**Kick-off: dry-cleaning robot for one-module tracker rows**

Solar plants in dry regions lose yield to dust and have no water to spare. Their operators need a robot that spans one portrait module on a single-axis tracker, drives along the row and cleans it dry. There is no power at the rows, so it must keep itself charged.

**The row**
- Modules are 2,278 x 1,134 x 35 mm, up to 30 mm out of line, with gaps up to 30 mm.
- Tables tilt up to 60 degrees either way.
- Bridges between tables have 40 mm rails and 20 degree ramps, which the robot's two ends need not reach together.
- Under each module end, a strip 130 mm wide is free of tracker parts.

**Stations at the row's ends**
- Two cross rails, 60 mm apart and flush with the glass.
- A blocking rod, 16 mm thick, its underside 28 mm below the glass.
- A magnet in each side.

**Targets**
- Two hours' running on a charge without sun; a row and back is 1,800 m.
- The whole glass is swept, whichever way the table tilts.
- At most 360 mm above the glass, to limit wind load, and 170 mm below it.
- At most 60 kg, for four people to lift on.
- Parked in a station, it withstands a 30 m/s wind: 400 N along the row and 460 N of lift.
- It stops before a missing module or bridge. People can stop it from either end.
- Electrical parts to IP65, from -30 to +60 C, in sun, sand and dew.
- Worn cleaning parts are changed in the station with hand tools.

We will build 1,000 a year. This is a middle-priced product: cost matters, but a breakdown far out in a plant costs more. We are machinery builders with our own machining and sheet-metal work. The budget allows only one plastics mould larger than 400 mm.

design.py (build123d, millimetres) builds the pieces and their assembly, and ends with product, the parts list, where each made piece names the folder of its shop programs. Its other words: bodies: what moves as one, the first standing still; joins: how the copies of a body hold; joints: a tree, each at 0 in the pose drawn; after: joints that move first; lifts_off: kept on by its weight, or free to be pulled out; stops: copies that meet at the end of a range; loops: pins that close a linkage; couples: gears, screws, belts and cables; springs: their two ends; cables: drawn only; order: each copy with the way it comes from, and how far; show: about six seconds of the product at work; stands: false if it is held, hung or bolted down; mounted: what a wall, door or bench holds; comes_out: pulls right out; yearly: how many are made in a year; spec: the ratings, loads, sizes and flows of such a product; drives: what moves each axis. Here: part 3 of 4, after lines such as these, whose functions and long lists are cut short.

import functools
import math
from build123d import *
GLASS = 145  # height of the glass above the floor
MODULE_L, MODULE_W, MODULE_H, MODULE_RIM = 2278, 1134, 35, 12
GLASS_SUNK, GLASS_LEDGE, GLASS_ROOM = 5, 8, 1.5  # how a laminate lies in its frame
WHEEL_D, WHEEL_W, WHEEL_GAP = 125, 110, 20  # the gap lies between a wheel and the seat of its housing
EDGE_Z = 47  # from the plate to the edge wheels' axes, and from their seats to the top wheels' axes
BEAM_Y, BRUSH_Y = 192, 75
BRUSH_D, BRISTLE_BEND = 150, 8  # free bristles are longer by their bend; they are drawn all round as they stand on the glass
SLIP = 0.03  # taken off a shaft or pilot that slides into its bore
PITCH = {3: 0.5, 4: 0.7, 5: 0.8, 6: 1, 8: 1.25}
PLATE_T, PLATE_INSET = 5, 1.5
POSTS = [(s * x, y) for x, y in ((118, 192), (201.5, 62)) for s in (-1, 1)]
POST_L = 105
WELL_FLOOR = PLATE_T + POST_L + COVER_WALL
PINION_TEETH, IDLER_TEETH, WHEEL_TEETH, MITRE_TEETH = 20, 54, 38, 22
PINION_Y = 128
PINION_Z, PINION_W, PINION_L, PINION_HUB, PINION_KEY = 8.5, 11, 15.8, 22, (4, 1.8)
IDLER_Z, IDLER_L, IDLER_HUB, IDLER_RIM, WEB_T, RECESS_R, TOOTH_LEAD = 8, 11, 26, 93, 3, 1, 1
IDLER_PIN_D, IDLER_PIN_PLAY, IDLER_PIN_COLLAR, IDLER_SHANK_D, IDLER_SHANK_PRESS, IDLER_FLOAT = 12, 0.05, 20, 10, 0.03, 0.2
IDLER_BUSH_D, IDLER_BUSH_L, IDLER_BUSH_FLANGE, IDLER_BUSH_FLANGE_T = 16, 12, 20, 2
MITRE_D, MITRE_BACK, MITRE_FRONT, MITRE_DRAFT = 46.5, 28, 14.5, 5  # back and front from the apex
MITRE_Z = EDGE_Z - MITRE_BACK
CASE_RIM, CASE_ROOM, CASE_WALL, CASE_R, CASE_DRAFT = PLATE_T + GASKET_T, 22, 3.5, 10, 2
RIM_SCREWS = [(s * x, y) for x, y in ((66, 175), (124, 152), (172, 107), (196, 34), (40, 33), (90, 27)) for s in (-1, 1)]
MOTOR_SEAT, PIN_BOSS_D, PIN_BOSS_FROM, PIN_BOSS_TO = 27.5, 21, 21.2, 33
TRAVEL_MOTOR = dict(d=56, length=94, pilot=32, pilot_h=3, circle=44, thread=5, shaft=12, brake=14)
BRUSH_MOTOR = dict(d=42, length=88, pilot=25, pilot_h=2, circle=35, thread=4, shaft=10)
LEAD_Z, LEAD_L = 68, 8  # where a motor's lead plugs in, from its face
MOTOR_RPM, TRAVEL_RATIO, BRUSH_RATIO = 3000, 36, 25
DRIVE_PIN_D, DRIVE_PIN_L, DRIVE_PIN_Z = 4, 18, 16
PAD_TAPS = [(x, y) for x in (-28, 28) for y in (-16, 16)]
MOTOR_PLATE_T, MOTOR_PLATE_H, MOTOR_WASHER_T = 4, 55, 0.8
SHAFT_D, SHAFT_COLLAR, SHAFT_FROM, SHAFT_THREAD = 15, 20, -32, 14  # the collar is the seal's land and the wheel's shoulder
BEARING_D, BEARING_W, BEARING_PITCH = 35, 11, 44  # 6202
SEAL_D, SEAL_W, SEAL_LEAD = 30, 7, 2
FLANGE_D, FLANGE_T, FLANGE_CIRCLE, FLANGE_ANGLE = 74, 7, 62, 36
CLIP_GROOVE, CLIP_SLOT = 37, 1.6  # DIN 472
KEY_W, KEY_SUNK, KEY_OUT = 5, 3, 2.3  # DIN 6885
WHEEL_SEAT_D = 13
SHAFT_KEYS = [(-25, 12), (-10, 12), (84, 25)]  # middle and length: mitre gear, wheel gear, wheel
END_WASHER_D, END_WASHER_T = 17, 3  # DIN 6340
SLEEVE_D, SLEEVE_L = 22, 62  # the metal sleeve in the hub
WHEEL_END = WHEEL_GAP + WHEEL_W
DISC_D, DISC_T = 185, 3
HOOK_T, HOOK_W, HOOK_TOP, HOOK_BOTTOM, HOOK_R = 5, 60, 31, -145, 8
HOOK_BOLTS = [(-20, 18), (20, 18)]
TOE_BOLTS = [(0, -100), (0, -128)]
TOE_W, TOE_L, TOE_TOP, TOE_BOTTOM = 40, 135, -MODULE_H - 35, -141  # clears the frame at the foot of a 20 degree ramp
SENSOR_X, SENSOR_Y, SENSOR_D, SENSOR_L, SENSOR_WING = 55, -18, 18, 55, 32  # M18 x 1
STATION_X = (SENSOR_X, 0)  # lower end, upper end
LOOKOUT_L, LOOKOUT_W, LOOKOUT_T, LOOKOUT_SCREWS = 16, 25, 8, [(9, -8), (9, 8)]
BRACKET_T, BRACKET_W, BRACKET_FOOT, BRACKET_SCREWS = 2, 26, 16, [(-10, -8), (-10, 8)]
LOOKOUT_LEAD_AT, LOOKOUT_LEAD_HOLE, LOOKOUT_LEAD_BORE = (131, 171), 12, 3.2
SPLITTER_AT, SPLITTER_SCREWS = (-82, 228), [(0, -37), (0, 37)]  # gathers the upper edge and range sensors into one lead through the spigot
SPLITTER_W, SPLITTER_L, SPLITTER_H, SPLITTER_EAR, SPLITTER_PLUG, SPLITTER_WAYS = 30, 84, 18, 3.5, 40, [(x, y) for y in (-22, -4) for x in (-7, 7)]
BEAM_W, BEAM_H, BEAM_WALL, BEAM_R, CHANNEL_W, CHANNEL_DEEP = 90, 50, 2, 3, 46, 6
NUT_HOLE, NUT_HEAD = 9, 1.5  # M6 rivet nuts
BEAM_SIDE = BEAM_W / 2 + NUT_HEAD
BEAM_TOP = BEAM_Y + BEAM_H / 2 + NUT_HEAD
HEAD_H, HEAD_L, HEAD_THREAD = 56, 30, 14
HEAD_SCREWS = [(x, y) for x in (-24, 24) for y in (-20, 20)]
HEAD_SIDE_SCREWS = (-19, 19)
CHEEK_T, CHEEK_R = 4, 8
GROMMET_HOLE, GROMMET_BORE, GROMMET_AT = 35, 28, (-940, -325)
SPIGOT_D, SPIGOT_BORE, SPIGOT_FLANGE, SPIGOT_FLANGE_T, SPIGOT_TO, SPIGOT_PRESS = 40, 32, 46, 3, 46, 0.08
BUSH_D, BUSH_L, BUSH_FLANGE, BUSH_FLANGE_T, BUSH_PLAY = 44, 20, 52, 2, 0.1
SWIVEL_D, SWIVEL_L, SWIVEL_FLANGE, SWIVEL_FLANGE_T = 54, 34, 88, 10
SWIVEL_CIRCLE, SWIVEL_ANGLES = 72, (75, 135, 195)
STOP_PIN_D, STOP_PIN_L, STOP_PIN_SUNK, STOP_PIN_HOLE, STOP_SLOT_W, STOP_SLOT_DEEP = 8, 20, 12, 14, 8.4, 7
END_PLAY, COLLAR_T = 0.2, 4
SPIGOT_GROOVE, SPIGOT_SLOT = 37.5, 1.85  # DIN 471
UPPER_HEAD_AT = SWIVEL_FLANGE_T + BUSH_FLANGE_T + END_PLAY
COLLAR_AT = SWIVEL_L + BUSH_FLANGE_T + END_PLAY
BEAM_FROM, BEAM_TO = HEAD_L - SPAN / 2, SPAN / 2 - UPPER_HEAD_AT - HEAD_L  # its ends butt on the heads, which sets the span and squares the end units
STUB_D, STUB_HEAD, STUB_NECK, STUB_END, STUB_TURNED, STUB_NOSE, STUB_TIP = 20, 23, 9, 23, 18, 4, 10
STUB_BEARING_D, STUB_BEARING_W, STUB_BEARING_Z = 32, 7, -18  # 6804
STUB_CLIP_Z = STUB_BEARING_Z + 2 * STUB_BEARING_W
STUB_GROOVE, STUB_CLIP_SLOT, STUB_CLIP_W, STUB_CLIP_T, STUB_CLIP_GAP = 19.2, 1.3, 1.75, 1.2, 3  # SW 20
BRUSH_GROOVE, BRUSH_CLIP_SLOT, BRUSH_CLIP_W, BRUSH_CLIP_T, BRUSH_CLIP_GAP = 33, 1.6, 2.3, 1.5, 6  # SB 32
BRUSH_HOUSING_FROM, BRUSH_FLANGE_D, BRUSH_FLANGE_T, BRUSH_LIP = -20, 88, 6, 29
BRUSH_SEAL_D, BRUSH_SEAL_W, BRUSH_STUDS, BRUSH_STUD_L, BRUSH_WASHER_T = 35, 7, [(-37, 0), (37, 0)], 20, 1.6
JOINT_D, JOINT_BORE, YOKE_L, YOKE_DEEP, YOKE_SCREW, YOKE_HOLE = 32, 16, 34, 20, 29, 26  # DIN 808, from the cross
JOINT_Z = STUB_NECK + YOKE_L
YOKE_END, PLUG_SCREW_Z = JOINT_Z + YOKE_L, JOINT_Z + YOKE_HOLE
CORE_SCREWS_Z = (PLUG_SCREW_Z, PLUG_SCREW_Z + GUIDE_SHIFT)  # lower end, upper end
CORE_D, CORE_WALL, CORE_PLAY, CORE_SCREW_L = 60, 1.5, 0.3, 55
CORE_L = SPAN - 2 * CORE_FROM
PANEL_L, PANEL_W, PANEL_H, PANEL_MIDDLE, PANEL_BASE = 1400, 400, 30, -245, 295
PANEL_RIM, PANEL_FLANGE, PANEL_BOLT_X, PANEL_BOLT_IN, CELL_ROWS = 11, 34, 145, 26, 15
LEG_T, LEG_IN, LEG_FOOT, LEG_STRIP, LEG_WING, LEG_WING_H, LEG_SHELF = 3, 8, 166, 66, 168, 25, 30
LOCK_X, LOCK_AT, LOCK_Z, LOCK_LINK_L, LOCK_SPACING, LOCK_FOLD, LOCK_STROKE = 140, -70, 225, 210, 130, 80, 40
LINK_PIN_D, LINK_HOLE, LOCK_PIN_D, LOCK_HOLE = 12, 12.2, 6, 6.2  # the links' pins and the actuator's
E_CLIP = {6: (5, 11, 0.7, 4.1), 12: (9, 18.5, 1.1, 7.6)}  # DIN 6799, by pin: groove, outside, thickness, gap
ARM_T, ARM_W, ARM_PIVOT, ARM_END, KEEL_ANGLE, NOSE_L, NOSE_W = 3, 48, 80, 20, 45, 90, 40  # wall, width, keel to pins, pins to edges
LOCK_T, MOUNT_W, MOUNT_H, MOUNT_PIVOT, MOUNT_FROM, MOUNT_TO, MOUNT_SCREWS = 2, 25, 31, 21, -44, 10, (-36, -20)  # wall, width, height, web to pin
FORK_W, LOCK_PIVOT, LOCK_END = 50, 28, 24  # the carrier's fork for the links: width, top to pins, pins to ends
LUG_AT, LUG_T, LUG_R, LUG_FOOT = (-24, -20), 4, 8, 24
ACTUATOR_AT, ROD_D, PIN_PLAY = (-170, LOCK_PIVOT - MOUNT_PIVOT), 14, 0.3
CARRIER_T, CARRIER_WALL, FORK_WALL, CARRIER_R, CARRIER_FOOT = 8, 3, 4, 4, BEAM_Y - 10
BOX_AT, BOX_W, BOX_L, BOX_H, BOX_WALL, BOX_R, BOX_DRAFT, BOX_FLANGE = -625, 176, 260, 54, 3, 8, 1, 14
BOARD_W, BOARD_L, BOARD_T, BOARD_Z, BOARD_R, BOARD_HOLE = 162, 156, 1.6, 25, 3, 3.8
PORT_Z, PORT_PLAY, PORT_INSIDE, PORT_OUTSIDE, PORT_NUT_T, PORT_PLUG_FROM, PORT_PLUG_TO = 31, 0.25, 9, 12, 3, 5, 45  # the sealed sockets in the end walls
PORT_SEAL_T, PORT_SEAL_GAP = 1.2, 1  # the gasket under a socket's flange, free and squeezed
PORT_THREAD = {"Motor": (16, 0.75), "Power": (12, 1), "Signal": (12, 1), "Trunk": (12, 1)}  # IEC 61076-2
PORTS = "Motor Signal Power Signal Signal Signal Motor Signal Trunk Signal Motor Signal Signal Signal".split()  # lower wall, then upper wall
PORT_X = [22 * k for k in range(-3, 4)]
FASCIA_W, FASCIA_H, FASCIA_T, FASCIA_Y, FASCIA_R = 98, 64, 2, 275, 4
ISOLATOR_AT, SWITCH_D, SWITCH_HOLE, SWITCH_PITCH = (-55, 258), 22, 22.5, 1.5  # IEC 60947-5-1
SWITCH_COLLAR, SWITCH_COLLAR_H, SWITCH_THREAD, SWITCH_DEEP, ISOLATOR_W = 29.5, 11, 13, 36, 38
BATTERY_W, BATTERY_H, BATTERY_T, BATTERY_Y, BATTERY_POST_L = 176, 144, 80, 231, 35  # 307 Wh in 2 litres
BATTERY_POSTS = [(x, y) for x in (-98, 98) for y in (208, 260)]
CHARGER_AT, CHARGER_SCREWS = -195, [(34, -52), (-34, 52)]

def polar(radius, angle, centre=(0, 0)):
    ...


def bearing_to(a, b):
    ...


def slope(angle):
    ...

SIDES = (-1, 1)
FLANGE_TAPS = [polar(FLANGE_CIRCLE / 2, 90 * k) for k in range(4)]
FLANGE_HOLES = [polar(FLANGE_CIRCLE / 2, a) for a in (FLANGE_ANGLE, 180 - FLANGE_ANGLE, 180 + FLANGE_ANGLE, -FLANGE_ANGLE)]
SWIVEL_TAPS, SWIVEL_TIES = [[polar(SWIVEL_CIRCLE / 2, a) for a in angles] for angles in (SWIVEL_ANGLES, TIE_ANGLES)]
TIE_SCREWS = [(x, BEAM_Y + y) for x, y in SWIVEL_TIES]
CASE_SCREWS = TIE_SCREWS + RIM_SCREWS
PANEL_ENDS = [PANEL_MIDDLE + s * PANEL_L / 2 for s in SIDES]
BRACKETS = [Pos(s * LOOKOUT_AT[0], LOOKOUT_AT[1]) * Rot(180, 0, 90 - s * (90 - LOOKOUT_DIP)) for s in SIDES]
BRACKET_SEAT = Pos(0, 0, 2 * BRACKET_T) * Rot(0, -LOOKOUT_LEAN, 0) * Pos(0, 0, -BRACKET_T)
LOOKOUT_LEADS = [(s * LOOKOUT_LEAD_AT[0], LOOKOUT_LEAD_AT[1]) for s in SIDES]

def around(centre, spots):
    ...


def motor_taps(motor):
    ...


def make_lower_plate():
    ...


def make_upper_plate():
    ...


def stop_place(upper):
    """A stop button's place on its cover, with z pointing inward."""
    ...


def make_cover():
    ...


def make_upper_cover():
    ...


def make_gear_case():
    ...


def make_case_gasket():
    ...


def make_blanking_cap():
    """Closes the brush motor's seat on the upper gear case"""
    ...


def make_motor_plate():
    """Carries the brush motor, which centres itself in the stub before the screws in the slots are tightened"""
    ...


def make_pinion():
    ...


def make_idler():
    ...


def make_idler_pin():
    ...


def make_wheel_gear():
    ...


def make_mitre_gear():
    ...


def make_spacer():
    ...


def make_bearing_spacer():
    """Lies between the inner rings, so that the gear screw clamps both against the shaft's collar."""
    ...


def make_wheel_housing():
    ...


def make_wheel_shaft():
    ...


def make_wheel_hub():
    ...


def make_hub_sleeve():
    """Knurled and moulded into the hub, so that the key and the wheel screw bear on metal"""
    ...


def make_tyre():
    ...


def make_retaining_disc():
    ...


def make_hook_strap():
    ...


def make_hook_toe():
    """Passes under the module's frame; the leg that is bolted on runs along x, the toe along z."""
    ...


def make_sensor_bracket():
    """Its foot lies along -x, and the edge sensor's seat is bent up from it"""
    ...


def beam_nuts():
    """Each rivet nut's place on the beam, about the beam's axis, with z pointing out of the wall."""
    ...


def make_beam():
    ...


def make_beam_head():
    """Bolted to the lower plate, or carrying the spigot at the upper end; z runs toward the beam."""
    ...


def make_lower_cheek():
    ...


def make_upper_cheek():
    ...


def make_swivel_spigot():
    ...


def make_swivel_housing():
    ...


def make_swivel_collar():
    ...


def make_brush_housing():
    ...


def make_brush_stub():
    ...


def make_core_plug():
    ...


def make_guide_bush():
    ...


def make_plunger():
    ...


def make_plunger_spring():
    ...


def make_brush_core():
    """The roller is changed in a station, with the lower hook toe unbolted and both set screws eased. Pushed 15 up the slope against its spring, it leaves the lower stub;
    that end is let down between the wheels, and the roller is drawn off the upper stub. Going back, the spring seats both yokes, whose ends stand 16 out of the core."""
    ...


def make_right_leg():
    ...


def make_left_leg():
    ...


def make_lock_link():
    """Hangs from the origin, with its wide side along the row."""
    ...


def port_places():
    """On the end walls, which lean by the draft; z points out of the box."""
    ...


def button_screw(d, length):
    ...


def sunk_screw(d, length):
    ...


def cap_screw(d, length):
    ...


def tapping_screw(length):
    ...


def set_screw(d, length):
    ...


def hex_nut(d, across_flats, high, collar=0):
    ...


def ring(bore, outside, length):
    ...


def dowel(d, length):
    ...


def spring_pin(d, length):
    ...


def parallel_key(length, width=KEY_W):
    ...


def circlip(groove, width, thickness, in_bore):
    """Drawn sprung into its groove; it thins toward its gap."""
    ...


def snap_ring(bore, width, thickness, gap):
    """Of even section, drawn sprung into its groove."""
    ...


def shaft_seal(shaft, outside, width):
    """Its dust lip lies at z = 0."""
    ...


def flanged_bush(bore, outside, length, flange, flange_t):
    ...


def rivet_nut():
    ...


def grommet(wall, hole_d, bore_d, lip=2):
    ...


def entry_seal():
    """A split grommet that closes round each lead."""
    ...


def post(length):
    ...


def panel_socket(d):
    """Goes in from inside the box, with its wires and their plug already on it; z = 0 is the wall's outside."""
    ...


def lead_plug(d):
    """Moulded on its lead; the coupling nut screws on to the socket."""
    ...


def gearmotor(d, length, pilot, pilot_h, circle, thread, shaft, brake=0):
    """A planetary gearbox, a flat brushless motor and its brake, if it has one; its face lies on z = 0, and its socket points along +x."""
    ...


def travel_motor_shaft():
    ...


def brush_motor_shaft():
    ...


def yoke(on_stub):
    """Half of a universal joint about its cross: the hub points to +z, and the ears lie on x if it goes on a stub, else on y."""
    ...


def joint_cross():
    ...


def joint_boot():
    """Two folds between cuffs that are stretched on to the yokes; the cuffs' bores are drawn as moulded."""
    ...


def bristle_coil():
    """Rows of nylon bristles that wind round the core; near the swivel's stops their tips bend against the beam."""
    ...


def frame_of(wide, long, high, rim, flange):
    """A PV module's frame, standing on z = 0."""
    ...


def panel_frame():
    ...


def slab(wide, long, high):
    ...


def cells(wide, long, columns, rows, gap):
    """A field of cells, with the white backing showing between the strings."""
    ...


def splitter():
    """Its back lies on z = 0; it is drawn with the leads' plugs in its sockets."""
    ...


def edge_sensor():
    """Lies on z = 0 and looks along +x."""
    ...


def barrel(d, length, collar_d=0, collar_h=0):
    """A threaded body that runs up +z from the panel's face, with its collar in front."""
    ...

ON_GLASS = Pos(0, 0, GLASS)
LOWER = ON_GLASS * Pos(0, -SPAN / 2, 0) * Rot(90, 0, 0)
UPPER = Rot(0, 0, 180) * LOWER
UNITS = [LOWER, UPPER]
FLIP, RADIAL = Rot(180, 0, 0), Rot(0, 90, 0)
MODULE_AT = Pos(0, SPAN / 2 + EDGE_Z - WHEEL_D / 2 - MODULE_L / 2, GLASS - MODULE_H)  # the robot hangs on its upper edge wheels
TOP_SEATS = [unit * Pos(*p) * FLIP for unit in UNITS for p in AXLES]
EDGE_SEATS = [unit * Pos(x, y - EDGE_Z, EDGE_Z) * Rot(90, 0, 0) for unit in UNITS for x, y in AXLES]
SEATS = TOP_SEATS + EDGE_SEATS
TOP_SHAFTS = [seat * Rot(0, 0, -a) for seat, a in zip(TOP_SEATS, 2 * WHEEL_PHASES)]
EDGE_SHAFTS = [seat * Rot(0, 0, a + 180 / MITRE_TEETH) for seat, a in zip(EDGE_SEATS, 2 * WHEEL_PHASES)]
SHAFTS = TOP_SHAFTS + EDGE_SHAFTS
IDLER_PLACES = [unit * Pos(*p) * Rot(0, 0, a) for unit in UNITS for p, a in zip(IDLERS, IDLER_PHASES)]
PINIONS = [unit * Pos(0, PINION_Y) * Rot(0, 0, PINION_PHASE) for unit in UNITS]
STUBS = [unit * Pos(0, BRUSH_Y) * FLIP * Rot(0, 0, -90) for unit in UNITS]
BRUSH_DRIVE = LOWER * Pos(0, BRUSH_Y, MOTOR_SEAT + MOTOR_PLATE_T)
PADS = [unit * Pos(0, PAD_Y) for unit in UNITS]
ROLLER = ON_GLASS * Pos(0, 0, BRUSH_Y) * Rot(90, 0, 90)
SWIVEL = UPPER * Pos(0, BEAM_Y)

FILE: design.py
BEAM = ON_GLASS * Pos(0, 0, BEAM_Y)
HEADS = [LOWER * Pos(0, BEAM_Y) * FLIP, SWIVEL * Pos(0, 0, -UPPER_HEAD_AT) * FLIP]
CHEEKS = [head * Plane((s * BEAM_SIDE, 0, 0), (0, 0, 1), (s, 0, 0)).location for head in HEADS for s in SIDES]
LEGS = [ON_GLASS * Pos(0, end - s * LEG_IN) * Rot(0, 0, 90 + 90 * s) for s, end in zip(SIDES, PANEL_ENDS)]
PANEL = ON_GLASS * Pos(0, PANEL_MIDDLE, PANEL_BASE)
BOX = ON_GLASS * Pos(0, BOX_AT, BEAM_TOP)
CHARGER = ON_GLASS * Pos(0, CHARGER_AT, BEAM_TOP)
SENSORS = [unit * Pos(x, SENSOR_Y, PLATE_T) for unit, x in (*zip(UNITS, STATION_X), (UPPER, -SENSOR_X), (UPPER, SENSOR_X))]
BRACKET_PLACES = [unit * place for unit in UNITS for place in BRACKETS]
LOOKOUTS = [place * BRACKET_SEAT for place in BRACKET_PLACES]
SPLITTER = UPPER * Pos(*SPLITTER_AT, PLATE_T)
FASCIA = UPPER * Pos(0, FASCIA_Y, -FASCIA_T)
STOPS, ISOLATOR = [unit * stop_place(upper) for upper, unit in enumerate(UNITS)], LOWER * Pos(*ISOLATOR_AT)
PORTS_OF = {kind: [BOX * place for name, place in zip(PORTS, port_places()) if name == kind] for kind in PORT_THREAD}

LOCK = ON_GLASS * Pos(LOCK_X, LOCK_AT, LOCK_Z)
LINKS = [LOCK * Pos(0, y) * Rot(LOCK_FOLD, 0, 0) for y in (0, LOCK_SPACING)]
ARM = LOCK * Pos(0, *polar(LOCK_LINK_L, LOCK_FOLD - 90))
ROD_EYE = polar(math.hypot(*LUG_AT), bearing_to((0, 0), LUG_AT) + LOCK_FOLD)
ACTUATOR_TILT = Rot(bearing_to(ACTUATOR_AT, ROD_EYE), 0, 0)
ACTUATOR = LOCK * Pos(0, *ACTUATOR_AT) * ACTUATOR_TILT
ROD = LOCK * Pos(0, *ROD_EYE) * ACTUATOR_TILT
PIN_GRIPS, PIN_SIZES = 2 * [FORK_W] + 2 * [ARM_W] + [MOUNT_W, ROD_D], 4 * [LINK_PIN_D] + 2 * [LOCK_PIN_D]
PIVOTS = [LOCK, LOCK * Pos(0, LOCK_SPACING), ARM, ARM * Pos(0, LOCK_SPACING), LOCK * Pos(0, *ACTUATOR_AT), ROD]
PINS = [place * Pos(grip / 2, 0) * RADIAL for grip, place in zip(PIN_GRIPS, PIVOTS)]
CLIPS = [pin * Pos(0, 0, -grip - PIN_PLAY - E_CLIP[d][2] - 0.02) * Rot(0, 0, 180) for pin, grip, d in zip(PINS, PIN_GRIPS, PIN_SIZES)]


def spots(places, points, z=0, turn=Location()):
    return [place * Pos(x, y, z) * turn for place in places for x, y in points]


# Wiring

MOTOR_CABLE, POWER_CABLE, CONTROL_CABLE, SIGNAL_CABLE, JUMPER, THIN_WIRES = 6.5, 6, 5, 4, 3, 2.5
BUNDLE = [(-7.2, 0), (-3.6, -6.2), (-3.6, 6.2), (0, 0), (3.6, -6.2), (3.6, 6.2), (7.2, 0), (0, -11)]  # across and up from the beam's axis
LOWER_LEADS = [MOTOR_CABLE, JUMPER, POWER_CABLE, SIGNAL_CABLE, JUMPER, SIGNAL_CABLE, MOTOR_CABLE, CONTROL_CABLE]
BUNDLE_R, BUNDLE_SHIFT, BUNDLE_LEAD = 27, 2.5, 45
DROP_X, DROP_Z, DRIP_LOOP, SIDE_RUN = 40, 30.5, -125, 85


def at(place, x=0, y=0, z=0):
    return (place * Pos(x, y, z)).position


def axis_of(place, x=0, y=0, z=1):
    return at(place, x, y, z) - at(place)


def on(body, place, *points):
    return [(body, at(place, *p), 0) for p in points]


def cable(d, corners):
    """A cable from (body, point, radius) corners, each rounded by three diameters at least."""
    ways = [(b[1] - a[1]).normalized() for a, b in zip(corners, corners[1:])]
    through = [[corners[0][0], corners[0][1], ways[0]]]
    for (body, point, radius), before, after in zip(corners[1:], ways, ways[1:]):
        reach = max(radius, 3.1 * d) * slope(before.get_angle(after) / 2)
        through += [[body, point - before * reach, before], [body, point + after * reach, after]] if reach > 0.5 else [[body, point, before]]
    return {"d": d, "finish": "black rubber", "through": through + [[corners[-1][0], corners[-1][1], ways[-1]]]}


def pigtail(port):
    """From a socket in the box's wall to its plug on the board."""
    return on("frame", BOX * port, (0, 0, -PORT_INSIDE), (0, 0, BOARD_L / 2 - BOX_L / 2))


def thin_pigtail(port, place):
    """From the same socket, over the board's parts, to an upright plug."""
    start, top = at(BOX * port_places()[port], z=-PORT_INSIDE) + Vector(0, 0, 4), BOX_H - 7
    over = PORT_X[port % len(PORT_X)], SIDES[port // len(PORT_X)] * (BOARD_L / 2 + 10), top
    return [("frame", start, 0)] + on("frame", BOX, over, (*place, top), (*place, BOARD_Z + BOARD_T + 6))


def from_box(end, k):
    """Out of the k-th plug on the lower or the upper wall."""
    return on("frame", BOX * port_places()[len(PORT_X) * end + k], (0, 0, PORT_PLUG_TO), (0, 0, PORT_PLUG_TO + 18))


def along_beam(end, k):
    """On from the plug, down through the beam's grommet, and along the beam to that end."""
    (x, up), way, top = BUNDLE[k], SIDES[end], GLASS + BEAM_TOP + PORT_Z
    dive = GROMMET_AT[end] + way * (up - BUNDLE_SHIFT)
    return from_box(end, k) + [("frame", Vector(x, GROMMET_AT[end] - way * BUNDLE_LEAD, top + up), 0), ("frame", Vector(x, dive, top + up), BUNDLE_R + up),
                                 ("frame", Vector(x, dive, GLASS + BEAM_Y + up), BUNDLE_R - up), ("frame", Vector(x, way * BEAM_TO, GLASS + BEAM_Y + up), 0)]


def into_unit(end, k, turn_z, *points):
    """Through the plate's grommet or the hollow spigot, and on within the cover."""
    x, up = BUNDLE[k]
    return along_beam(end, k) + on(CARRIERS[end], UNITS[end], (-SIDES[end] * x, BEAM_Y + up, turn_z), *points)


def to_sensor(drop_x, x, lowest):
    """Down over the gear case, and into the back of the sensor at x."""
    return (drop_x, lowest, DROP_Z), (x, lowest, SIDE_RUN), (x, SENSOR_Y, SIDE_RUN), (x, SENSOR_Y, SENSOR_L)


def from_splitter(way, top, *points):
    """Out of one of the splitter's plugs, and on within the upper cover."""
    x, y = around(SPLITTER_AT, SPLITTER_WAYS)[way]
    return on("upper unit", UPPER, (x, y, PLATE_T + SPLITTER_PLUG), (x, y, top), *points)


def to_motor(side, motor, centre_y, face):
    return (side * SIDE_RUN, centre_y, face + LEAD_Z), (side * (motor["d"] / 2 + LEAD_L), centre_y, face + LEAD_Z)


def to_edge_sensor(end, n):
    """Back through the plate, and down its inner face."""
    s, hole = SIDES[n], LOOKOUT_LEADS[n]
    inside = on(CARRIERS[end], UNITS[end], (*hole, (19, 58)[end]), (*hole, -12), (s * 150, 128, -10), (s * 170, 110, -10))
    return inside + on(CARRIERS[end], LOOKOUTS[2 * end + n], (5, s * (LOOKOUT_W / 2 + 12), LOOKOUT_T - 2), (4, s * LOOKOUT_W / 2, LOOKOUT_T / 2))


def to_battery(y, z):
    """Round to a socket on the battery's left side."""
    side, level = -BATTERY_W / 2, PLATE_T + BATTERY_POST_L + BATTERY_T / 2
    return on("frame", LOWER, (side - 20, y, z), (side - 20, y, level), (side, y, level))


def charging_lead():
    """From the charger down through the beam's upper grommet, and under the other leads to the battery."""
    (x, up), dive, top = BUNDLE[7], GROMMET_AT[1], BEAM_TOP - BEAM_Y + 16
    way_in = on("frame", BEAM, (10, CHARGER_AT - 42, top), (10, dive, top), (10, dive, up), (x, dive - 100, up))
    return way_in + on("frame", LOWER, (x, BEAM_Y + up, 29)) + to_battery(175, 29)


# Lists for the product


def named(name, *numbers):
    return [f"{name}-{n}" for n in numbers]


def share(index, **counts):
    """The copies of one end unit or one axle, where each has so many of a piece."""
    return [f"{name.replace('_', ' ')}-{index * count + n + 1}" for name, count in counts.items() for n in range(count)]


def every(**counts):
    return share(0, **counts)


def made(material, finish, *names):
    return {name: {"folder": name.lower().replace(" ", "_"), "material": material, "finish": finish} for name in names}


def standard(size, *names, finish="stainless steel"):
    return {name: {"bought": size, "finish": finish} for name in names}


def sold(sold_as, material, finish, grams, **more):
    return {"bought": sold_as, "material": material, "finish": finish, "grams": grams, **more}


def thread(d, pitch, start, end, x=0, y=0, male=False):
    return {"male": male, "d": d, "pitch": pitch, "from": [x, y, start], "to": [x, y, end]}


def tapped(d, places, start, end):
    return [thread(d, PITCH[d], start, end, x, y) for x, y in places]


def port_pieces(kind, poles, grams):
    """A sealed socket of the control box, its gasket and nut, and the plug on its lead."""
    d, pitch = PORT_THREAD[kind]
    return {f"{kind} socket": sold(f"circular panel socket M{d}, {poles}, rear mount, with wires, IP67", "brass C360", "nickel", grams, threads=[thread(d, pitch, 0, PORT_OUTSIDE, male=True)]),
            f"{kind} socket gasket": sold(f"flat gasket {d} x {d + 4} x {PORT_SEAL_T}, epdm", "rubber EPDM", "black rubber", 0.15),
            f"{kind} socket nut": sold(f"panel nut M{d} x {pitch}", "brass C360", "nickel", 2.5, threads=[thread(d, pitch, 0, PORT_NUT_T)]),
            f"{kind} plug": sold(f"circular cable plug M{d}, {poles}, moulded on, IP67", "PA6", BLACK, grams, threads=[thread(d, pitch, PORT_PLUG_FROM, PORT_OUTSIDE)])}


def hinge(name, carrier, body, place, axis=(0, 0, 1), **more):
    return {"name": name, "type": "hinge", "on": carrier, "moves": body, "at": at(place), "axis": axis_of(place, *axis), **more}


def put(copies, place, way, travel, **more):
    return {"put": copies, "from": axis_of(place, *way), "travel": travel, **more}


def one_by_one(copies, places, way, travel):
    return [put([copy], place, way, travel) for copy, place in zip(copies, places)]


def group(name, steps, place, way, travel):
    return [{"group": name, "steps": steps}, put([f"@{name}"], place, way, travel)]


WORLD = Location()
OUT, IN, ABOVE, BELOW, RIGHT, LEFT = (0, 0, 1), (0, 0, -1), (0, 1, 0), (0, -1, 0), (1, 0, 0), (-1, 0, 0)
ENDS, CARRIERS = ("lower", "upper"), ("frame", "upper unit")
WHEELS = [f"{end} {side} {kind} wheel" for kind in ("top", "edge") for end in ENDS for side in ("left", "right")]

SPUR_RATIO = WHEEL_TEETH / PINION_TEETH
WHEEL_SPEED = 6 * MOTOR_RPM / TRAVEL_RATIO / SPUR_RATIO
ROW_TRAVEL, OFF_MODULE = 400, 950  # on this module, and on to the bridge beyond it
WHEEL_TURN = math.degrees(2 * ROW_TRAVEL / WHEEL_D)


def sweep(to, brush, seconds):
    """Both ends drive along the row, while the brush turns against the way that they roll."""
    return {"move": {"travel": to * ROW_TRAVEL, WHEELS[0]: to * WHEEL_TURN, WHEELS[2]: to * WHEEL_TURN, "brush": brush}, "seconds": seconds, "steady": True}


def wheel_body(a):
    extra = share(a, Gear_key=1, Wheel_gear=1) if a < 4 else share(a - 4, Spacer=1) + share(a - 6, Retaining_disc=int(a > 5))
    return extra + share(a, Wheel_shaft=1, Wheel_bearing_inner=2, Bearing_spacer=1, Mitre_key=1, Wheel_key=1, Mitre_gear=1, Gear_washer=1, Gear_screw=1, Wheel_hub=1, Hub_sleeve=1, Tyre=1, Wheel_washer=1, Wheel_screw=1)


def unit_body(e):
    housings = [c for a in (e, e + 2) for c in share(a, Wheel_housing=2, Shaft_seal=2, Wheel_bearing_outer=4, Housing_circlip=2)]
    return housings + case_screws(e) + share(e, Cover_post=4, Cover_screw=4, Post_screw=4, Gear_case=1, Case_gasket=1, Travel_motor=1, Travel_motor_screw=4, Idler_pin=2, Top_housing_screw=8,
                                             Edge_housing_screw=8, Hook_strap=1, Hook_toe=1, Pad_screw=4, Pad_washer=4, Brush_housing=1, Brush_stud=2, Brush_washer=2, Brush_nut=2, Brush_bearing_outer=2, Brush_seal=1,
                                             Brush_housing_circlip=1, Stop_button=1, Stop_button_head=1, Stop_button_contacts=1, Switch_nut=1, Edge_sensor=2, Sensor_bracket=2, Bracket_screw=4, Sensor_screw=4,
                                             Sensor_grommet=2, Station_sensor=1, Sensor_nut=2) + hook_fixings("Hook bolt", e) + hook_fixings("Hook nut", e)


def case_screws(e):
    both = every(Case_screw=len(CASE_SCREWS + RIM_SCREWS), Tie_screw=len(TIE_SCREWS))
    return both[e * len(CASE_SCREWS):(e + 1) * len(CASE_SCREWS)]


def hook_fixings(name, e):
    return named(name, 2 * e + 1, 2 * e + 2, 2 * e + 5, 2 * e + 6)


def stub_body(e):
    return share(e, Brush_stub=1, Brush_bearing_inner=2, Stub_circlip=1, Shaft_yoke=1, Yoke_set_screw=1)


def axle_steps(a):
    """A wheel shaft in its housing."""
    seat, shaft = SEATS[a], SHAFTS[a]
    bearing = [named("Wheel bearing inner", n) + named("Wheel bearing outer", n) for n in (2 * a + 1, 2 * a + 2)]
    shaft_steps = [{"put": share(a, Wheel_shaft=1)}, put(bearing[1], seat, IN, 95), put(share(a, Bearing_spacer=1), seat, IN, 85), put(bearing[0], seat, IN, 50)]
    shaft_steps += [put(share(a, Gear_key=1), shaft, RIGHT, 10)] * (a < 4)
    steps = [{"put": share(a, Wheel_housing=1)}, put(share(a, Shaft_seal=1), seat, IN, 75), *group(f"shaft {a + 1}", shaft_steps, seat, IN, 140),
             put(share(a, Housing_circlip=1), seat, IN, 40), put(share(a, Wheel_key=1), shaft, RIGHT, 10)]
    return steps if a < 4 else steps + gear_steps(a, share(a - 4, Spacer=1))


def gear_steps(a, first):
    last = [put(copy, SEATS[a], IN, 25) for copy in (share(a, Mitre_gear=1), share(a, Gear_washer=1), share(a, Gear_screw=1))]
    return [put(first, SEATS[a], IN, 40), put(share(a, Mitre_key=1), SHAFTS[a], RIGHT, 10), *last]


def wheel_steps(a):
    tyred = [{"put": share(a, Hub_sleeve=1)}, put(share(a, Wheel_hub=1), SEATS[a], IN, 50), {"put": share(a, Tyre=1), "in_place": "poured"}]  # each is moulded on the one before
    after = [share(a - 6, Retaining_disc=1)] * (a > 5) + [share(a, Wheel_washer=1), share(a, Wheel_screw=1)]
    return group(f"wheel {a + 1}", tyred, SEATS[a], OUT, 120) + [put(copy, SEATS[a], OUT, 25) for copy in after]


def stub_steps(e):
    place = STUBS[e]
    bearings = [put(named("Brush bearing inner", n) + named("Brush bearing outer", n), place, OUT, 35) for n in (2 * e + 1, 2 * e + 2)]
    return [{"put": share(e, Brush_housing=1)}, *bearings, put(share(e, Brush_housing_circlip=1), place, OUT, 15), put(share(e, Brush_stub=1), place, IN, 55),
            put(share(e, Stub_circlip=1), place, OUT, 30), put(share(e, Brush_seal=1), place, OUT, 30)]


def case_steps(e):
    """Nothing on the case is loose when it goes on to the plate."""
    place = UNITS[e]
    steps = [{"put": share(e, Gear_case=1)}, put(share(e, Travel_motor=1, Travel_motor_shaft=1), place, OUT, 30), put(share(e, Travel_motor_screw=4), place, IN, 30),
             put(share(e, Pinion_key=1), PINIONS[e], RIGHT, 5), put(share(e, Pinion=1), place, IN, 25), put(share(e, Pinion_circlip=1), place, IN, 10)]
    for k in (2 * e, 2 * e + 1):
        steps += group(f"idler {k + 1}", [{"put": share(k, Idler=1)}, put(share(k, Idler_bush=1), place, OUT, 15), put(share(k, Idler_pin=1), place, IN, 30)], place, IN, 35)
    return steps + [put(share(e, Case_gasket=1), place, IN, 10)]


def pad_steps(e):
    """The brush motor, or at the upper end the cap, goes on to the closed case."""
    place = UNITS[e]
    drive = [{"put": every(Brush_motor=1, Brush_motor_shaft=1)}, put(every(Drive_pin=1), place, ABOVE, 25), put(every(Motor_plate=1), place, IN, 30), put(every(Brush_motor_screw=4), place, IN, 30)]
    first = [put(every(Blanking_cap=1), place, OUT, 15)] if e else group("brush drive", drive, place, OUT, 25)
    return first + [put(share(e, Pad_washer=4), place, OUT, 15), put(share(e, Pad_screw=4), place, OUT, 15)]


def cover_steps(e):
    stop = [{"put": named(("Cover", "Upper cover")[e], 1)}, put(share(e, Stop_button=1, Stop_button_head=1, Stop_button_contacts=1), STOPS[e], IN, 40), put(share(e, Switch_nut=1), STOPS[e], OUT, 36)]
    return group(f"{ENDS[e]} cover", stop, UNITS[e], OUT, 130) + [put(share(e, Cover_screw=4), UNITS[e], OUT, 30)]


def fitting_steps(e):
    """What only one of the end units carries."""
    if e:
        swivel = [{"put": every(Swivel_housing=1)}, put(named("Swivel bush", 1), UPPER, IN, 25), put(named("Swivel bush", 2), UPPER, OUT, 25)]
        fascia = [{"put": every(Fascia=1)}, put(every(Push_button=3), UPPER, IN, 30), put(every(Button_nut=3), UPPER, OUT, 30)]
        return [*group("swivel", swivel, UPPER, IN, 45), put(every(Swivel_screw=3), UPPER, OUT, 20), *group("fascia", fascia, UPPER, IN, 30), put(every(Fascia_screw=4), UPPER, IN, 20),
                put(every(Fascia_nut=4), UPPER, OUT, 15), put(every(Radio=1), UPPER, OUT, 10), put(every(Radio_screw=2), UPPER, IN, 20),
                put(every(Splitter=1), UPPER, OUT, 10), put(every(Splitter_screw=2), UPPER, OUT, 20)]
    return [put(named("Beam head", 1), LOWER, IN, 10), put(every(Head_screw=4), LOWER, OUT, 20), put(every(Plate_grommet=1), LOWER, OUT, 12),
            put(every(Isolator=1, Isolator_knob=1), LOWER, IN, 45), put(named("Switch nut", 3), LOWER, OUT, 15), put(every(Isolator_contacts=1), LOWER, OUT, 10),
            put(every(Battery_post=4), LOWER, OUT, 10), put(share(2, Post_screw=4), LOWER, IN, 20)]


def lookout_steps(e):
    steps = [put(share(e, Sensor_grommet=2), UNITS[e], OUT, 12), put(share(e, Sensor_bracket=2), UNITS[e], IN, 10), put(share(e, Bracket_screw=4), UNITS[e], IN, 15)]
    return steps + [put(copies, LOOKOUTS[n], OUT, 15) for n in (2 * e, 2 * e + 1) for copies in (share(n, Edge_sensor=1), share(n, Sensor_screw=2))]


def unit_steps(e):
    place, top, edge = UNITS[e], (2 * e, 2 * e + 1), (2 * e + 4, 2 * e + 5)
    steps = [{"put": [f"{ENDS[e].title()} plate-1"]}, put(share(e, Brush_stud=2), place, OUT, 25), *fitting_steps(e), *lookout_steps(e)]
    for a in top:
        steps += group(f"axle {a + 1}", axle_steps(a), place, IN, 45) + [put(share(a, Top_housing_screw=4), place, OUT, 20)] + gear_steps(a, share(a, Wheel_gear=1))
    steps += group(f"{ENDS[e]} brush bearing", stub_steps(e), place, IN, 30) + [put(share(e, Brush_washer=2), place, IN, 15), put(share(e, Brush_nut=2), place, IN, 15)]
    steps += group(f"{ENDS[e]} gear case", case_steps(e), place, OUT, 50) + [put(case_screws(e), place, IN, 30), *pad_steps(e)]
    for a in edge:
        steps += group(f"axle {a + 1}", axle_steps(a), place, BELOW, 50) + [put(share(a - 4, Edge_housing_screw=4), place, BELOW, 20)]
    bolts, nuts = hook_fixings("Hook bolt", e), hook_fixings("Hook nut", e)
    sensors, sensor_nuts = share(e, Station_sensor=1) + every(Range_sensor=2 * e), share(e, Sensor_nut=2) + share(1, Sensor_nut=4 * e)
    steps += [put(share(e, Cover_post=4), place, OUT, 10), put(share(e, Post_screw=4), place, IN, 20), put(share(e, Hook_strap=1), place, OUT, 10), put(share(e, Hook_toe=1), place, IN, 10),
              put(bolts, place, IN, 20), put(nuts, place, OUT, 12), put(sensors, place, OUT, 15), put(sensor_nuts[::2], place, IN, 10), put(sensor_nuts[1::2], place, OUT, 55)]
    return steps + [step for a in top + edge for step in wheel_steps(a)]


def beam_steps():
    places = [BEAM * place for place in beam_nuts()]
    head = [{"put": named("Beam head", 2)}, put(every(Swivel_spigot=1), UPPER, IN, 95), put(every(Stop_pin=1), UPPER, OUT, 20)]
    head += [step for k in (0, 1) for step in (put(share(k, Upper_cheek=1), CHEEKS[2 + k], OUT, 10), put(share(2 + k, Cheek_screw=2), CHEEKS[2 + k], OUT, 20))]
    return [{"put": every(Beam=1)}, *one_by_one(every(Rivet_nut=len(places)), places, OUT, 15), put(every(Beam_grommet=2), WORLD, OUT, 15), *group("upper head", head, UPPER, OUT, 250),
            put(named("Beam screw", 3, 4), WORLD, LEFT, 20), put(named("Beam screw", 7, 8), WORLD, RIGHT, 20), put(every(Bonding_screw=1), WORLD, LEFT, 20), *lock_steps()]


def plunger_steps():
    place = STUBS[1]
    guide = [{"put": named("Core plug", 2)}, put(every(Guide_bush=1), place, IN, 35)]
    return [put(every(Plunger=1), place, OUT, 25), put(every(Plunger_screw=1), place, RIGHT, 25), put(every(Plunger_spring=1), place, OUT, 80), *group("guide", guide, place, OUT, 45)]


def roller_steps():
    steps = [{"put": every(Brush_core=1)}, put(every(Bristle_coil=1), ROLLER, OUT, CORE_L + 10)]
    for e, place in enumerate(STUBS):
        joint = [{"put": share(e, Shaft_yoke=1, Joint_cross=1, Roller_yoke=1)}, put(share(e, Joint_boot=1), place, OUT, 55)]
        joint += plunger_steps() if e else [put(every(Core_plug=1), place, OUT, 20)]
        steps += group(f"{ENDS[e]} joint", joint, place, IN, 135) + [put(share(e, Core_screw=1), place, RIGHT, BRUSH_D)]
    return steps


def lock_steps():
    link = [{"put": named("Lock link", 1)}, put(every(Lock_lug=1), LINKS[0], BELOW, 10), put(every(Lock_actuator=1, Lock_actuator_rod=1), WORLD, IN, 30),
            put(every(Rod_pin=1), WORLD, RIGHT, 25), put(named("Pin clip", 2), PINS[5], RIGHT, 12)]
    pins = [put(every(Bar_pin=2, Lock_pin=2, Mount_pin=1), WORLD, RIGHT, 60), *one_by_one(every(Link_clip=4, Pin_clip=1), PINS, RIGHT, 15)]
    carrier = [{"put": every(Lock_carrier=1)}, put(every(Lock_stay=1), WORLD, OUT, 10), put(every(Lock_mount=1), WORLD, IN, 10), put(every(Lock_screw=4), WORLD, IN, 35), put(every(Lock_nut=4), WORLD, OUT, 30)]
    return [*group("lock carrier", carrier, WORLD, OUT, 45), put(share(0, Carrier_screw=3), WORLD, LEFT, 20), put(share(1, Carrier_screw=3), WORLD, RIGHT, 20),
            put(named("Lock link", 2), WORLD, IN, 40), *group("driven link", link, WORLD, IN, 50), put(every(Lock_arm=1), WORLD, IN, 40), *pins]


def port_parts(part):
    return [copy for kind, places in PORTS_OF.items() for copy in every(**{f"{kind} {part}": len(places)})]


def port_steps(part, way, travel):
    return one_by_one(port_parts(part), [place for places in PORTS_OF.values() for place in places], way, travel)


def box_steps():
    return [{"put": every(Control_box=1)}, *port_steps("socket gasket", IN, 5), *port_steps("socket", IN, 18), *port_steps("socket nut", OUT, 14)]


def robot_steps():
    steps = [{"group": "lower unit", "steps": unit_steps(0)}, {"put": ["@lower unit"]}]
    steps += [step for k in (0, 1) for step in (put(share(k, Lower_cheek=1), CHEEKS[k], OUT, 10), put(share(k, Cheek_screw=2), CHEEKS[k], OUT, 20))]
    steps += group("beam", beam_steps(), LOWER, IN, 120) + [put(named("Beam screw", 1, 2), WORLD, LEFT, 20), put(named("Beam screw", 5, 6), WORLD, RIGHT, 20)]
    steps += group("roller", roller_steps(), LOWER, IN, 25) + [put(every(Yoke_set_screw=1), STUBS[0], LEFT, 85)]
    steps += group("upper unit", unit_steps(1), UPPER, OUT, 180) + [put(every(Swivel_collar=1), UPPER, OUT, 15), put(every(Swivel_circlip=1), UPPER, OUT, 15), put(share(1, Yoke_set_screw=1), STUBS[1], LEFT, 85)]
    steps += group("box", box_steps(), WORLD, OUT, 10)
    steps += [put(copies, WORLD, OUT, 60) for copies in (every(Sealing_washer=4), every(Box_screw=4), every(Control_board=1), every(Board_screw=8), every(Box_seal=1), every(Box_lid=1),
                                                        every(Lid_screw=10), every(Charger=1), every(Charger_screw=2))] + port_steps("plug", OUT, 12)
    steps += [put(named("Left leg", 1) + named("Right leg", 2), WORLD, LEFT, 10), put(share(0, Leg_screw=6), WORLD, LEFT, 20),
              put(named("Right leg", 1) + named("Left leg", 2), WORLD, RIGHT, 10), put(share(1, Leg_screw=6), WORLD, RIGHT, 20), put(PANEL_PARTS, WORLD, OUT, 10), put(every(Panel_bolt=4), WORLD, IN, 15)]
    steps += [put(every(Battery=1), LOWER, OUT, 10), put(every(Battery_screw=4), LOWER, OUT, 15)]
    return steps + cover_steps(0) + cover_steps(1)


MODULE_PARTS = every(Module_frame=1, Module_laminate=1, Module_cells=1)
PANEL_PARTS = every(Panel_frame=1, Panel_laminate=1, Panel_cells=1, Panel_junction_box=1)
ALUMINIUM, SHEET, DARK, BLACK = "aluminium 6061-T6", "aluminium 5052-H32", "dark grey anodised aluminium", "black plastic"
SOLD_AS = dict(
    module="PV module 2278 x 1134 x 35, 550 W",
    panel=f"framed solar panel 85 W 36 V, {PANEL_L} x {PANEL_W} x {PANEL_H}, with junction box and M6 inserts",
    travel="brushless planetary gear motor 56 mm, 24 V 60 W, 36:1, Hall sensors, spring-applied brake 0.3 N m 5 W, M16 hybrid socket, IP65",
    brush="brushless planetary gear motor 42 mm, 24 V 60 W, 25:1, Hall sensors, M16 hybrid socket, IP65",
    joint="universal joint DIN 808 E, 16 x 32 x 68, stainless, one hub with a hexagon bore of 16",
    actuator="linear actuator 24 V 30 W, 400 N, 40 mm stroke, self-locking worm that holds 1500 N, end switches with signal contacts, IP65",
    stop="emergency stop button 22 mm, 30 mm head, twist release, 1 NC, closed body with M12 socket, IP67 front and rear",
    isolator="rotary isolator switch 22 mm, 32 V DC 25 A, sealed contact housing with potted leads, IP67 front and rear")

if __name__ == "__main__":
    plate_screw, case_screw, end_washer = sunk_screw(5, 12), button_screw(5, 14), ring(6.4, END_WASHER_D, END_WASHER_T)
    short_key, nut_4, nut_5, nut_6 = parallel_key(12), hex_nut(4, 7, 3.2, 1.8), hex_nut(5, 8, 4.7, 1.5), hex_nut(6, 10, 5.2, 1.8)
    sleeve, gear_case, gasket, idler, pinion, wheel_gear, mitre = make_hub_sleeve(), make_gear_case(), make_case_gasket(), make_idler(), make_pinion(), make_wheel_gear(), make_mitre_gear()
    housing, shaft, hub, tyre, spacer, disc = make_wheel_housing(), make_wheel_shaft(), make_wheel_hub(), make_tyre(), make_spacer(), make_retaining_disc()
    strap, toe, head, lower_cheek, upper_cheek = make_hook_strap(), make_hook_toe(), make_beam_head(), make_lower_cheek(), make_upper_cheek()
    brush_housing, stub, plug, right_leg, left_leg, link = make_brush_housing(), make_brush_stub(), make_core_plug(), make_right_leg(), make_left_leg(), make_lock_link()
    inner_6202, outer_6202, inner_6804, outer_6804 = ring(SHAFT_D, 21.4, BEARING_W), ring(21.8, BEARING_D, BEARING_W), ring(STUB_D, 23.8, STUB_BEARING_W), ring(24.2, STUB_BEARING_D, STUB_BEARING_W)
    seal, nut, travel_motor, travel_shaft, idler_pin, sensor = shaft_seal(SHAFT_COLLAR, SEAL_D, SEAL_W), rivet_nut(), gearmotor(**TRAVEL_MOTOR), travel_motor_shaft(), make_idler_pin(), barrel(SENSOR_D, SENSOR_L)
    bore_clip, bracket, sensor_nut, cover_post, lid_screw = circlip(CLIP_GROOVE, 3.4, 1.5, True), make_sensor_bracket(), hex_nut(SENSOR_D, 24, 4), post(POST_L), tapping_screw(13)
    switch_body, bearing_spacer = barrel(SWITCH_D, SWITCH_THREAD, SWITCH_COLLAR, SWITCH_COLLAR_H), make_bearing_spacer()
    sockets, socket_nuts, lead_plugs = [{kind: shape(d) for kind, (d, _) in PORT_THREAD.items()} for shape in (panel_socket, lambda d: hex_nut(d, d + 3, PORT_NUT_T), lead_plug)]
    socket_gaskets = {kind: ring(d, d + 4, PORT_SEAL_T) for kind, (d, _) in PORT_THREAD.items()}
    beam_places = [BEAM * place for place in beam_nuts()]

    assembly = Compound(children=[
        MODULE_AT * frame_of(MODULE_W, MODULE_L, MODULE_H, MODULE_RIM, 30),  # Module frame-1
        MODULE_AT * Pos(0, 0, MODULE_H - GLASS_SUNK) * slab(MODULE_W - 2 * (MODULE_RIM + GLASS_ROOM), MODULE_L - 2 * (MODULE_RIM + GLASS_ROOM), 4.5),  # Module laminate-1
        MODULE_AT * Pos(0, 0, MODULE_H - 0.5) * cells(MODULE_W - 2 * MODULE_RIM - 8, MODULE_L - 2 * MODULE_RIM - 8, 3, 2, 4),  # Module cells-1
        LOWER * make_lower_plate(),  # Lower plate-1
        UPPER * make_upper_plate(),  # Upper plate-1
        LOWER * make_cover(),  # Cover-1
        UPPER * make_upper_cover(),  # Upper cover-1
        *[p * cover_post for p in spots(UNITS, POSTS, PLATE_T)],  # Cover post
        *[p * button_screw(5, 12) for p in spots(UNITS, POSTS, WELL_FLOOR)],  # Cover screw
        *[p * button_screw(5, 16) for p in spots(UNITS, POSTS, 0, FLIP) + spots([LOWER], BATTERY_POSTS, 0, FLIP)],  # Post screw
        *[unit * gear_case for unit in UNITS],  # Gear case
        *[unit * Pos(0, 0, PLATE_T) * gasket for unit in UNITS],  # Case gasket
        *[p * case_screw for p in spots([LOWER], CASE_SCREWS, 0, FLIP) + spots([UPPER], RIM_SCREWS, 0, FLIP)],  # Case screw
        *[p * sunk_screw(5, 25) for p in spots([UPPER], TIE_SCREWS, -SWIVEL_FLANGE_T, FLIP)],  # Tie screw
        *[p * travel_motor for p in spots(UNITS, [(0, PINION_Y)], MOTOR_SEAT, Rot(0, 0, 180))],  # Travel motor
        *[p * Pos(0, 0, MOTOR_SEAT) * travel_shaft for p in PINIONS],  # Travel motor shaft
        *[p * plate_screw for p in spots(UNITS, around((0, PINION_Y), motor_taps(TRAVEL_MOTOR)), CASE_ROOM, FLIP)],  # Travel motor screw
        *[p * Pos(TRAVEL_MOTOR["shaft"] / 2 - 2.5, 0, PINION_Z + 7) * RADIAL * parallel_key(10, 4) for p in PINIONS],  # Pinion key
        *[p * Pos(0, 0, PINION_Z) * pinion for p in PINIONS],  # Pinion
        *[p * Pos(0, 0, PINION_Z - 1.05) * circlip(11.5, 1.8, 1, False) for p in PINIONS],  # Pinion circlip
        *[p * idler_pin for p in IDLER_PLACES],  # Idler pin
        *[p * Pos(0, 0, IDLER_Z) * idler for p in IDLER_PLACES],  # Idler
        *[p * Pos(0, 0, IDLER_Z + IDLER_L) * flanged_bush(IDLER_PIN_D, IDLER_BUSH_D, IDLER_BUSH_L, IDLER_BUSH_FLANGE, IDLER_BUSH_FLANGE_T) for p in IDLER_PLACES],  # Idler bush
        *[p * housing for p in SEATS],  # Wheel housing
        *[p * plate_screw for p in spots(TOP_SEATS, FLANGE_TAPS, -PLATE_T, FLIP)],  # Top housing screw
        *[p * case_screw for p in spots(EDGE_SEATS, FLANGE_HOLES, FLANGE_T)],  # Edge housing screw
        *[p * Pos(0, 0, BEARING_PITCH + BEARING_W + SEAL_W + 1) * FLIP * seal for p in SEATS],  # Shaft seal
        *[p * Pos(0, 0, z) * outer_6202 for p in SEATS for z in (0, BEARING_PITCH)],  # Wheel bearing outer
        *[p * Pos(0, 0, z) * inner_6202 for p in SEATS for z in (0, BEARING_PITCH)],  # Wheel bearing inner
        *[p * Pos(0, 0, -1.55) * bore_clip for p in SEATS],  # Housing circlip
        *[p * shaft for p in SHAFTS],  # Wheel shaft
        *[p * Pos(0, 0, BEARING_W) * bearing_spacer for p in SHAFTS],  # Bearing spacer
        *[p * Pos(SHAFT_D / 2 - KEY_SUNK, 0, SHAFT_KEYS[0][0]) * RADIAL * short_key for p in SHAFTS],  # Mitre key
        *[p * Pos(SHAFT_D / 2 - KEY_SUNK, 0, SHAFT_KEYS[1][0]) * RADIAL * short_key for p in TOP_SHAFTS],  # Gear key
        *[p * Pos(WHEEL_SEAT_D / 2 - KEY_SUNK, 0, SHAFT_KEYS[2][0]) * RADIAL * parallel_key(SHAFT_KEYS[2][1]) for p in SHAFTS],  # Wheel key
        *[p * FLIP * wheel_gear for p in TOP_SHAFTS],  # Wheel gear
        *[p * FLIP * spacer for p in EDGE_SHAFTS],  # Spacer
        *[p * Pos(0, 0, -MITRE_Z) * FLIP * mitre for p in SHAFTS],  # Mitre gear
        *[p * Pos(0, 0, MITRE_FRONT - EDGE_Z) * FLIP * end_washer for p in SHAFTS],  # Gear washer
        *[p * Pos(0, 0, MITRE_FRONT - EDGE_Z - END_WASHER_T) * FLIP * button_screw(6, 12) for p in SHAFTS],  # Gear screw
        *[p * Pos(0, 0, WHEEL_GAP) * hub for p in SHAFTS],  # Wheel hub
        *[p * Pos(0, 0, WHEEL_END - SLEEVE_L) * sleeve for p in SHAFTS],  # Hub sleeve
        *[p * Pos(0, 0, WHEEL_GAP) * tyre for p in SHAFTS],  # Tyre
        *[p * Pos(0, 0, WHEEL_END) * disc for p in SHAFTS[6:]],  # Retaining disc
        *[p * Pos(0, 0, WHEEL_END + DISC_T * (k > 5)) * end_washer for k, p in enumerate(SHAFTS)],  # Wheel washer
        *[p * Pos(0, 0, WHEEL_END + END_WASHER_T + DISC_T * (k > 5)) * button_screw(6, 30) for k, p in enumerate(SHAFTS)],  # Wheel screw
        *[unit * Pos(0, 0, PLATE_T) * strap for unit in UNITS],  # Hook strap
        *[unit * Plane((0, TOE_TOP, PLATE_T), (0, -1, 0), (0, 0, -1)).location * toe for unit in UNITS],  # Hook toe
        *[p * button_screw(6, 20) for p in spots(UNITS, HOOK_BOLTS, 0, FLIP) + spots(UNITS, TOE_BOLTS, PLATE_T - HOOK_T, FLIP)],  # Hook bolt
        *[p * nut_6 for p in spots(UNITS, HOOK_BOLTS, PLATE_T + HOOK_T) + spots(UNITS, TOE_BOLTS, PLATE_T + HOOK_T)],  # Hook nut
        *[p * bracket for p in BRACKET_PLACES],  # Sensor bracket
        *[p * button_screw(3, 8) for p in spots(BRACKET_PLACES, BRACKET_SCREWS, BRACKET_T)],  # Bracket screw
        *[p * edge_sensor() for p in LOOKOUTS],  # Edge sensor
        *[p * button_screw(3, 10) for p in spots(LOOKOUTS, LOOKOUT_SCREWS, LOOKOUT_T)],  # Sensor screw
        *[p * grommet(PLATE_T, LOOKOUT_LEAD_HOLE, LOOKOUT_LEAD_BORE, 1) for p in spots(UNITS, LOOKOUT_LEADS, PLATE_T)],  # Sensor grommet
        SPLITTER * splitter(),  # Splitter-1
        *[p * button_screw(3, 8) for p in spots([SPLITTER], SPLITTER_SCREWS, SPLITTER_EAR)],  # Splitter screw
        *[p * Pos(0, 0, -5) * sensor for p in SENSORS[:2]],  # Station sensor
        *[p * Pos(0, 0, -5) * sensor for p in SENSORS[2:]],  # Range sensor
        *[p * Pos(0, 0, z) * sensor_nut for p in SENSORS for z in (-4, HOOK_T)],  # Sensor nut
        BEAM * make_beam(),  # Beam-1
        *[p * nut for p in beam_places],  # Rivet nut
        *[BEAM * Pos(0, y, BEAM_H / 2 - CHANNEL_DEEP) * grommet(BEAM_WALL, GROMMET_HOLE, GROMMET_BORE) for y in GROMMET_AT],  # Beam grommet
        LOWER * Pos(0, BEAM_Y, PLATE_T) * entry_seal(),  # Plate grommet-1
        *[p * head for p in HEADS],  # Beam head
        *[p * sunk_screw(6, 16) for p in spots([LOWER], around((0, BEAM_Y), HEAD_SCREWS), PLATE_T)],  # Head screw
        *[p * lower_cheek for p in CHEEKS[:2]],  # Lower cheek
        *[p * upper_cheek for p in CHEEKS[2:]],  # Upper cheek
        *[p * button_screw(6, 16) for p in spots(CHEEKS, [(HEAD_L / 2, y) for y in HEAD_SIDE_SCREWS], CHEEK_T)],  # Cheek screw
        *[p * Pos(0, 0, NUT_HEAD + CHEEK_T) * button_screw(6, 16) for p in beam_places[0:4] + beam_places[10:14]],  # Beam screw
        *[p * Pos(0, 0, NUT_HEAD + LEG_T) * button_screw(6, 16) for p in beam_places[4:10] + beam_places[14:20]],  # Leg screw
        *[p * Pos(0, 0, NUT_HEAD + CARRIER_WALL) * button_screw(6, 16) for p in beam_places[20:26]],  # Carrier screw
        beam_places[26] * Pos(0, 0, NUT_HEAD) * button_screw(6, 12),  # Bonding screw-1
        SWIVEL * make_swivel_spigot(),  # Swivel spigot-1
        SWIVEL * make_swivel_housing(),  # Swivel housing-1
        *[p * flanged_bush(SPIGOT_D, BUSH_D, BUSH_L, BUSH_FLANGE, BUSH_FLANGE_T) for p in (SWIVEL * Pos(0, 0, -SWIVEL_FLANGE_T) * FLIP, SWIVEL * Pos(0, 0, SWIVEL_L))],  # Swivel bush
        *[p * sunk_screw(5, 14) for p in spots([SWIVEL], SWIVEL_TAPS, PLATE_T)],  # Swivel screw
        SWIVEL * Pos(0, 0, COLLAR_AT) * make_swivel_collar(),  # Swivel collar-1
        SWIVEL * Pos(0, 0, COLLAR_AT + COLLAR_T + 0.05) * circlip(SPIGOT_GROOVE, 4.4, 1.75, False),  # Swivel circlip-1
        HEADS[1] * Pos(SWIVEL_CIRCLE / 2, 0, STOP_PIN_SUNK - STOP_PIN_L) * dowel(STOP_PIN_D, STOP_PIN_L),  # Stop pin-1
        BRUSH_DRIVE * gearmotor(**BRUSH_MOTOR),  # Brush motor-1
        BRUSH_DRIVE * Rot(0, 0, 90) * brush_motor_shaft(),  # Brush motor shaft-1
        LOWER * Pos(0, BRUSH_Y, DRIVE_PIN_Z) * Rot(90, 0, 0) * spring_pin(DRIVE_PIN_D, DRIVE_PIN_L),  # Drive pin-1
        BRUSH_DRIVE * Pos(0, 0, -MOTOR_PLATE_T) * make_motor_plate(),  # Motor plate-1
        PADS[1] * Pos(0, 0, MOTOR_SEAT) * make_blanking_cap(),  # Blanking cap-1
        *[p * sunk_screw(4, 12) for p in spots([BRUSH_DRIVE], motor_taps(BRUSH_MOTOR), -MOTOR_PLATE_T, FLIP)],  # Brush motor screw
        *[p * ring(4.3, 9, MOTOR_WASHER_T) for p in spots(PADS, PAD_TAPS, MOTOR_SEAT + MOTOR_PLATE_T)],  # Pad washer
        *[p * button_screw(4, 12) for p in spots(PADS, PAD_TAPS, MOTOR_SEAT + MOTOR_PLATE_T + MOTOR_WASHER_T)],  # Pad screw
        *[p * Rot(0, 0, 90) * brush_housing for p in STUBS],  # Brush housing
        *[p * barrel(6, BRUSH_STUD_L) for p in spots(PADS, BRUSH_STUDS, PLATE_T, FLIP)],  # Brush stud
        *[p * ring(6.4, 12, BRUSH_WASHER_T) for p in spots(PADS, BRUSH_STUDS, -BRUSH_FLANGE_T, FLIP)],  # Brush washer
        *[p * nut_6 for p in spots(PADS, BRUSH_STUDS, -BRUSH_FLANGE_T - BRUSH_WASHER_T, FLIP)],  # Brush nut
        *[p * Pos(0, 0, BRUSH_FLANGE_T) * FLIP * shaft_seal(STUB_D, BRUSH_SEAL_D, BRUSH_SEAL_W) for p in STUBS],  # Brush seal
        *[p * Pos(0, 0, STUB_BEARING_Z + z) * outer_6804 for p in STUBS for z in (0, STUB_BEARING_W)],  # Brush bearing outer
        *[p * Pos(0, 0, STUB_BEARING_Z + z) * inner_6804 for p in STUBS for z in (0, STUB_BEARING_W)],  # Brush bearing inner
        *[p * Pos(0, 0, STUB_CLIP_Z + 0.05) * snap_ring(BRUSH_GROOVE - 2 * BRUSH_CLIP_W, BRUSH_CLIP_W, BRUSH_CLIP_T, BRUSH_CLIP_GAP) for p in STUBS],  # Brush housing circlip

        *[p * Pos(0, 0, STUB_CLIP_Z + 0.05) * snap_ring(STUB_GROOVE, STUB_CLIP_W, STUB_CLIP_T, STUB_CLIP_GAP) for p in STUBS],  # Stub circlip
        *[p * stub for p in STUBS],  # Brush stub
        *[p * Pos(0, 0, JOINT_Z) * FLIP * yoke(True) for p in STUBS],  # Shaft yoke
        *[p * Pos(0, 0, JOINT_Z) * joint_cross() for p in STUBS],  # Joint cross
        *[p * Pos(0, 0, JOINT_Z) * yoke(False) for p in STUBS],  # Roller yoke
        *[p * Pos(0, 0, JOINT_Z) * joint_boot() for p in STUBS],  # Joint boot
        *[p * Pos(SLIP - JOINT_BORE / 2 - 8, 0, JOINT_Z - YOKE_SCREW) * Rot(0, -90, 0) * set_screw(6, 8) for p in STUBS],  # Yoke set screw
        *[p * Pos(0, 0, z - PLUG_SCREW_Z) * plug for p, z in zip(STUBS, CORE_SCREWS_Z)],  # Core plug
        *[p * Pos(CORE_D / 2, 0, z) * RADIAL * cap_screw(6, CORE_SCREW_L) for p, z in zip(STUBS, CORE_SCREWS_Z)],  # Core screw
        STUBS[1] * make_guide_bush(),  # Guide bush-1
        STUBS[1] * make_plunger(),  # Plunger-1
        STUBS[1] * Pos(JOINT_D / 2, 0, PLUG_SCREW_Z) * RADIAL * cap_screw(6, 20),  # Plunger screw-1
        STUBS[1] * Pos(0, 0, YOKE_END) * make_plunger_spring(),  # Plunger spring-1
        ROLLER * make_brush_core(),  # Brush core-1
        ROLLER * bristle_coil(),  # Bristle coil-1
        *[p * right_leg for p in LEGS],  # Right leg
        *[p * left_leg for p in LEGS],  # Left leg
        PANEL * panel_frame(),  # Panel frame-1
        PANEL * Pos(0, 0, PANEL_H - GLASS_SUNK) * slab(PANEL_W - 2 * (PANEL_RIM + GLASS_ROOM), PANEL_L - 2 * (PANEL_RIM + GLASS_ROOM), 3.5),  # Panel laminate-1
        PANEL * Pos(0, 0, PANEL_H - 1.5) * cells(PANEL_W - 2 * PANEL_RIM - 8, PANEL_L - 2 * PANEL_RIM - 8, 2, CELL_ROWS, 3),  # Panel cells-1
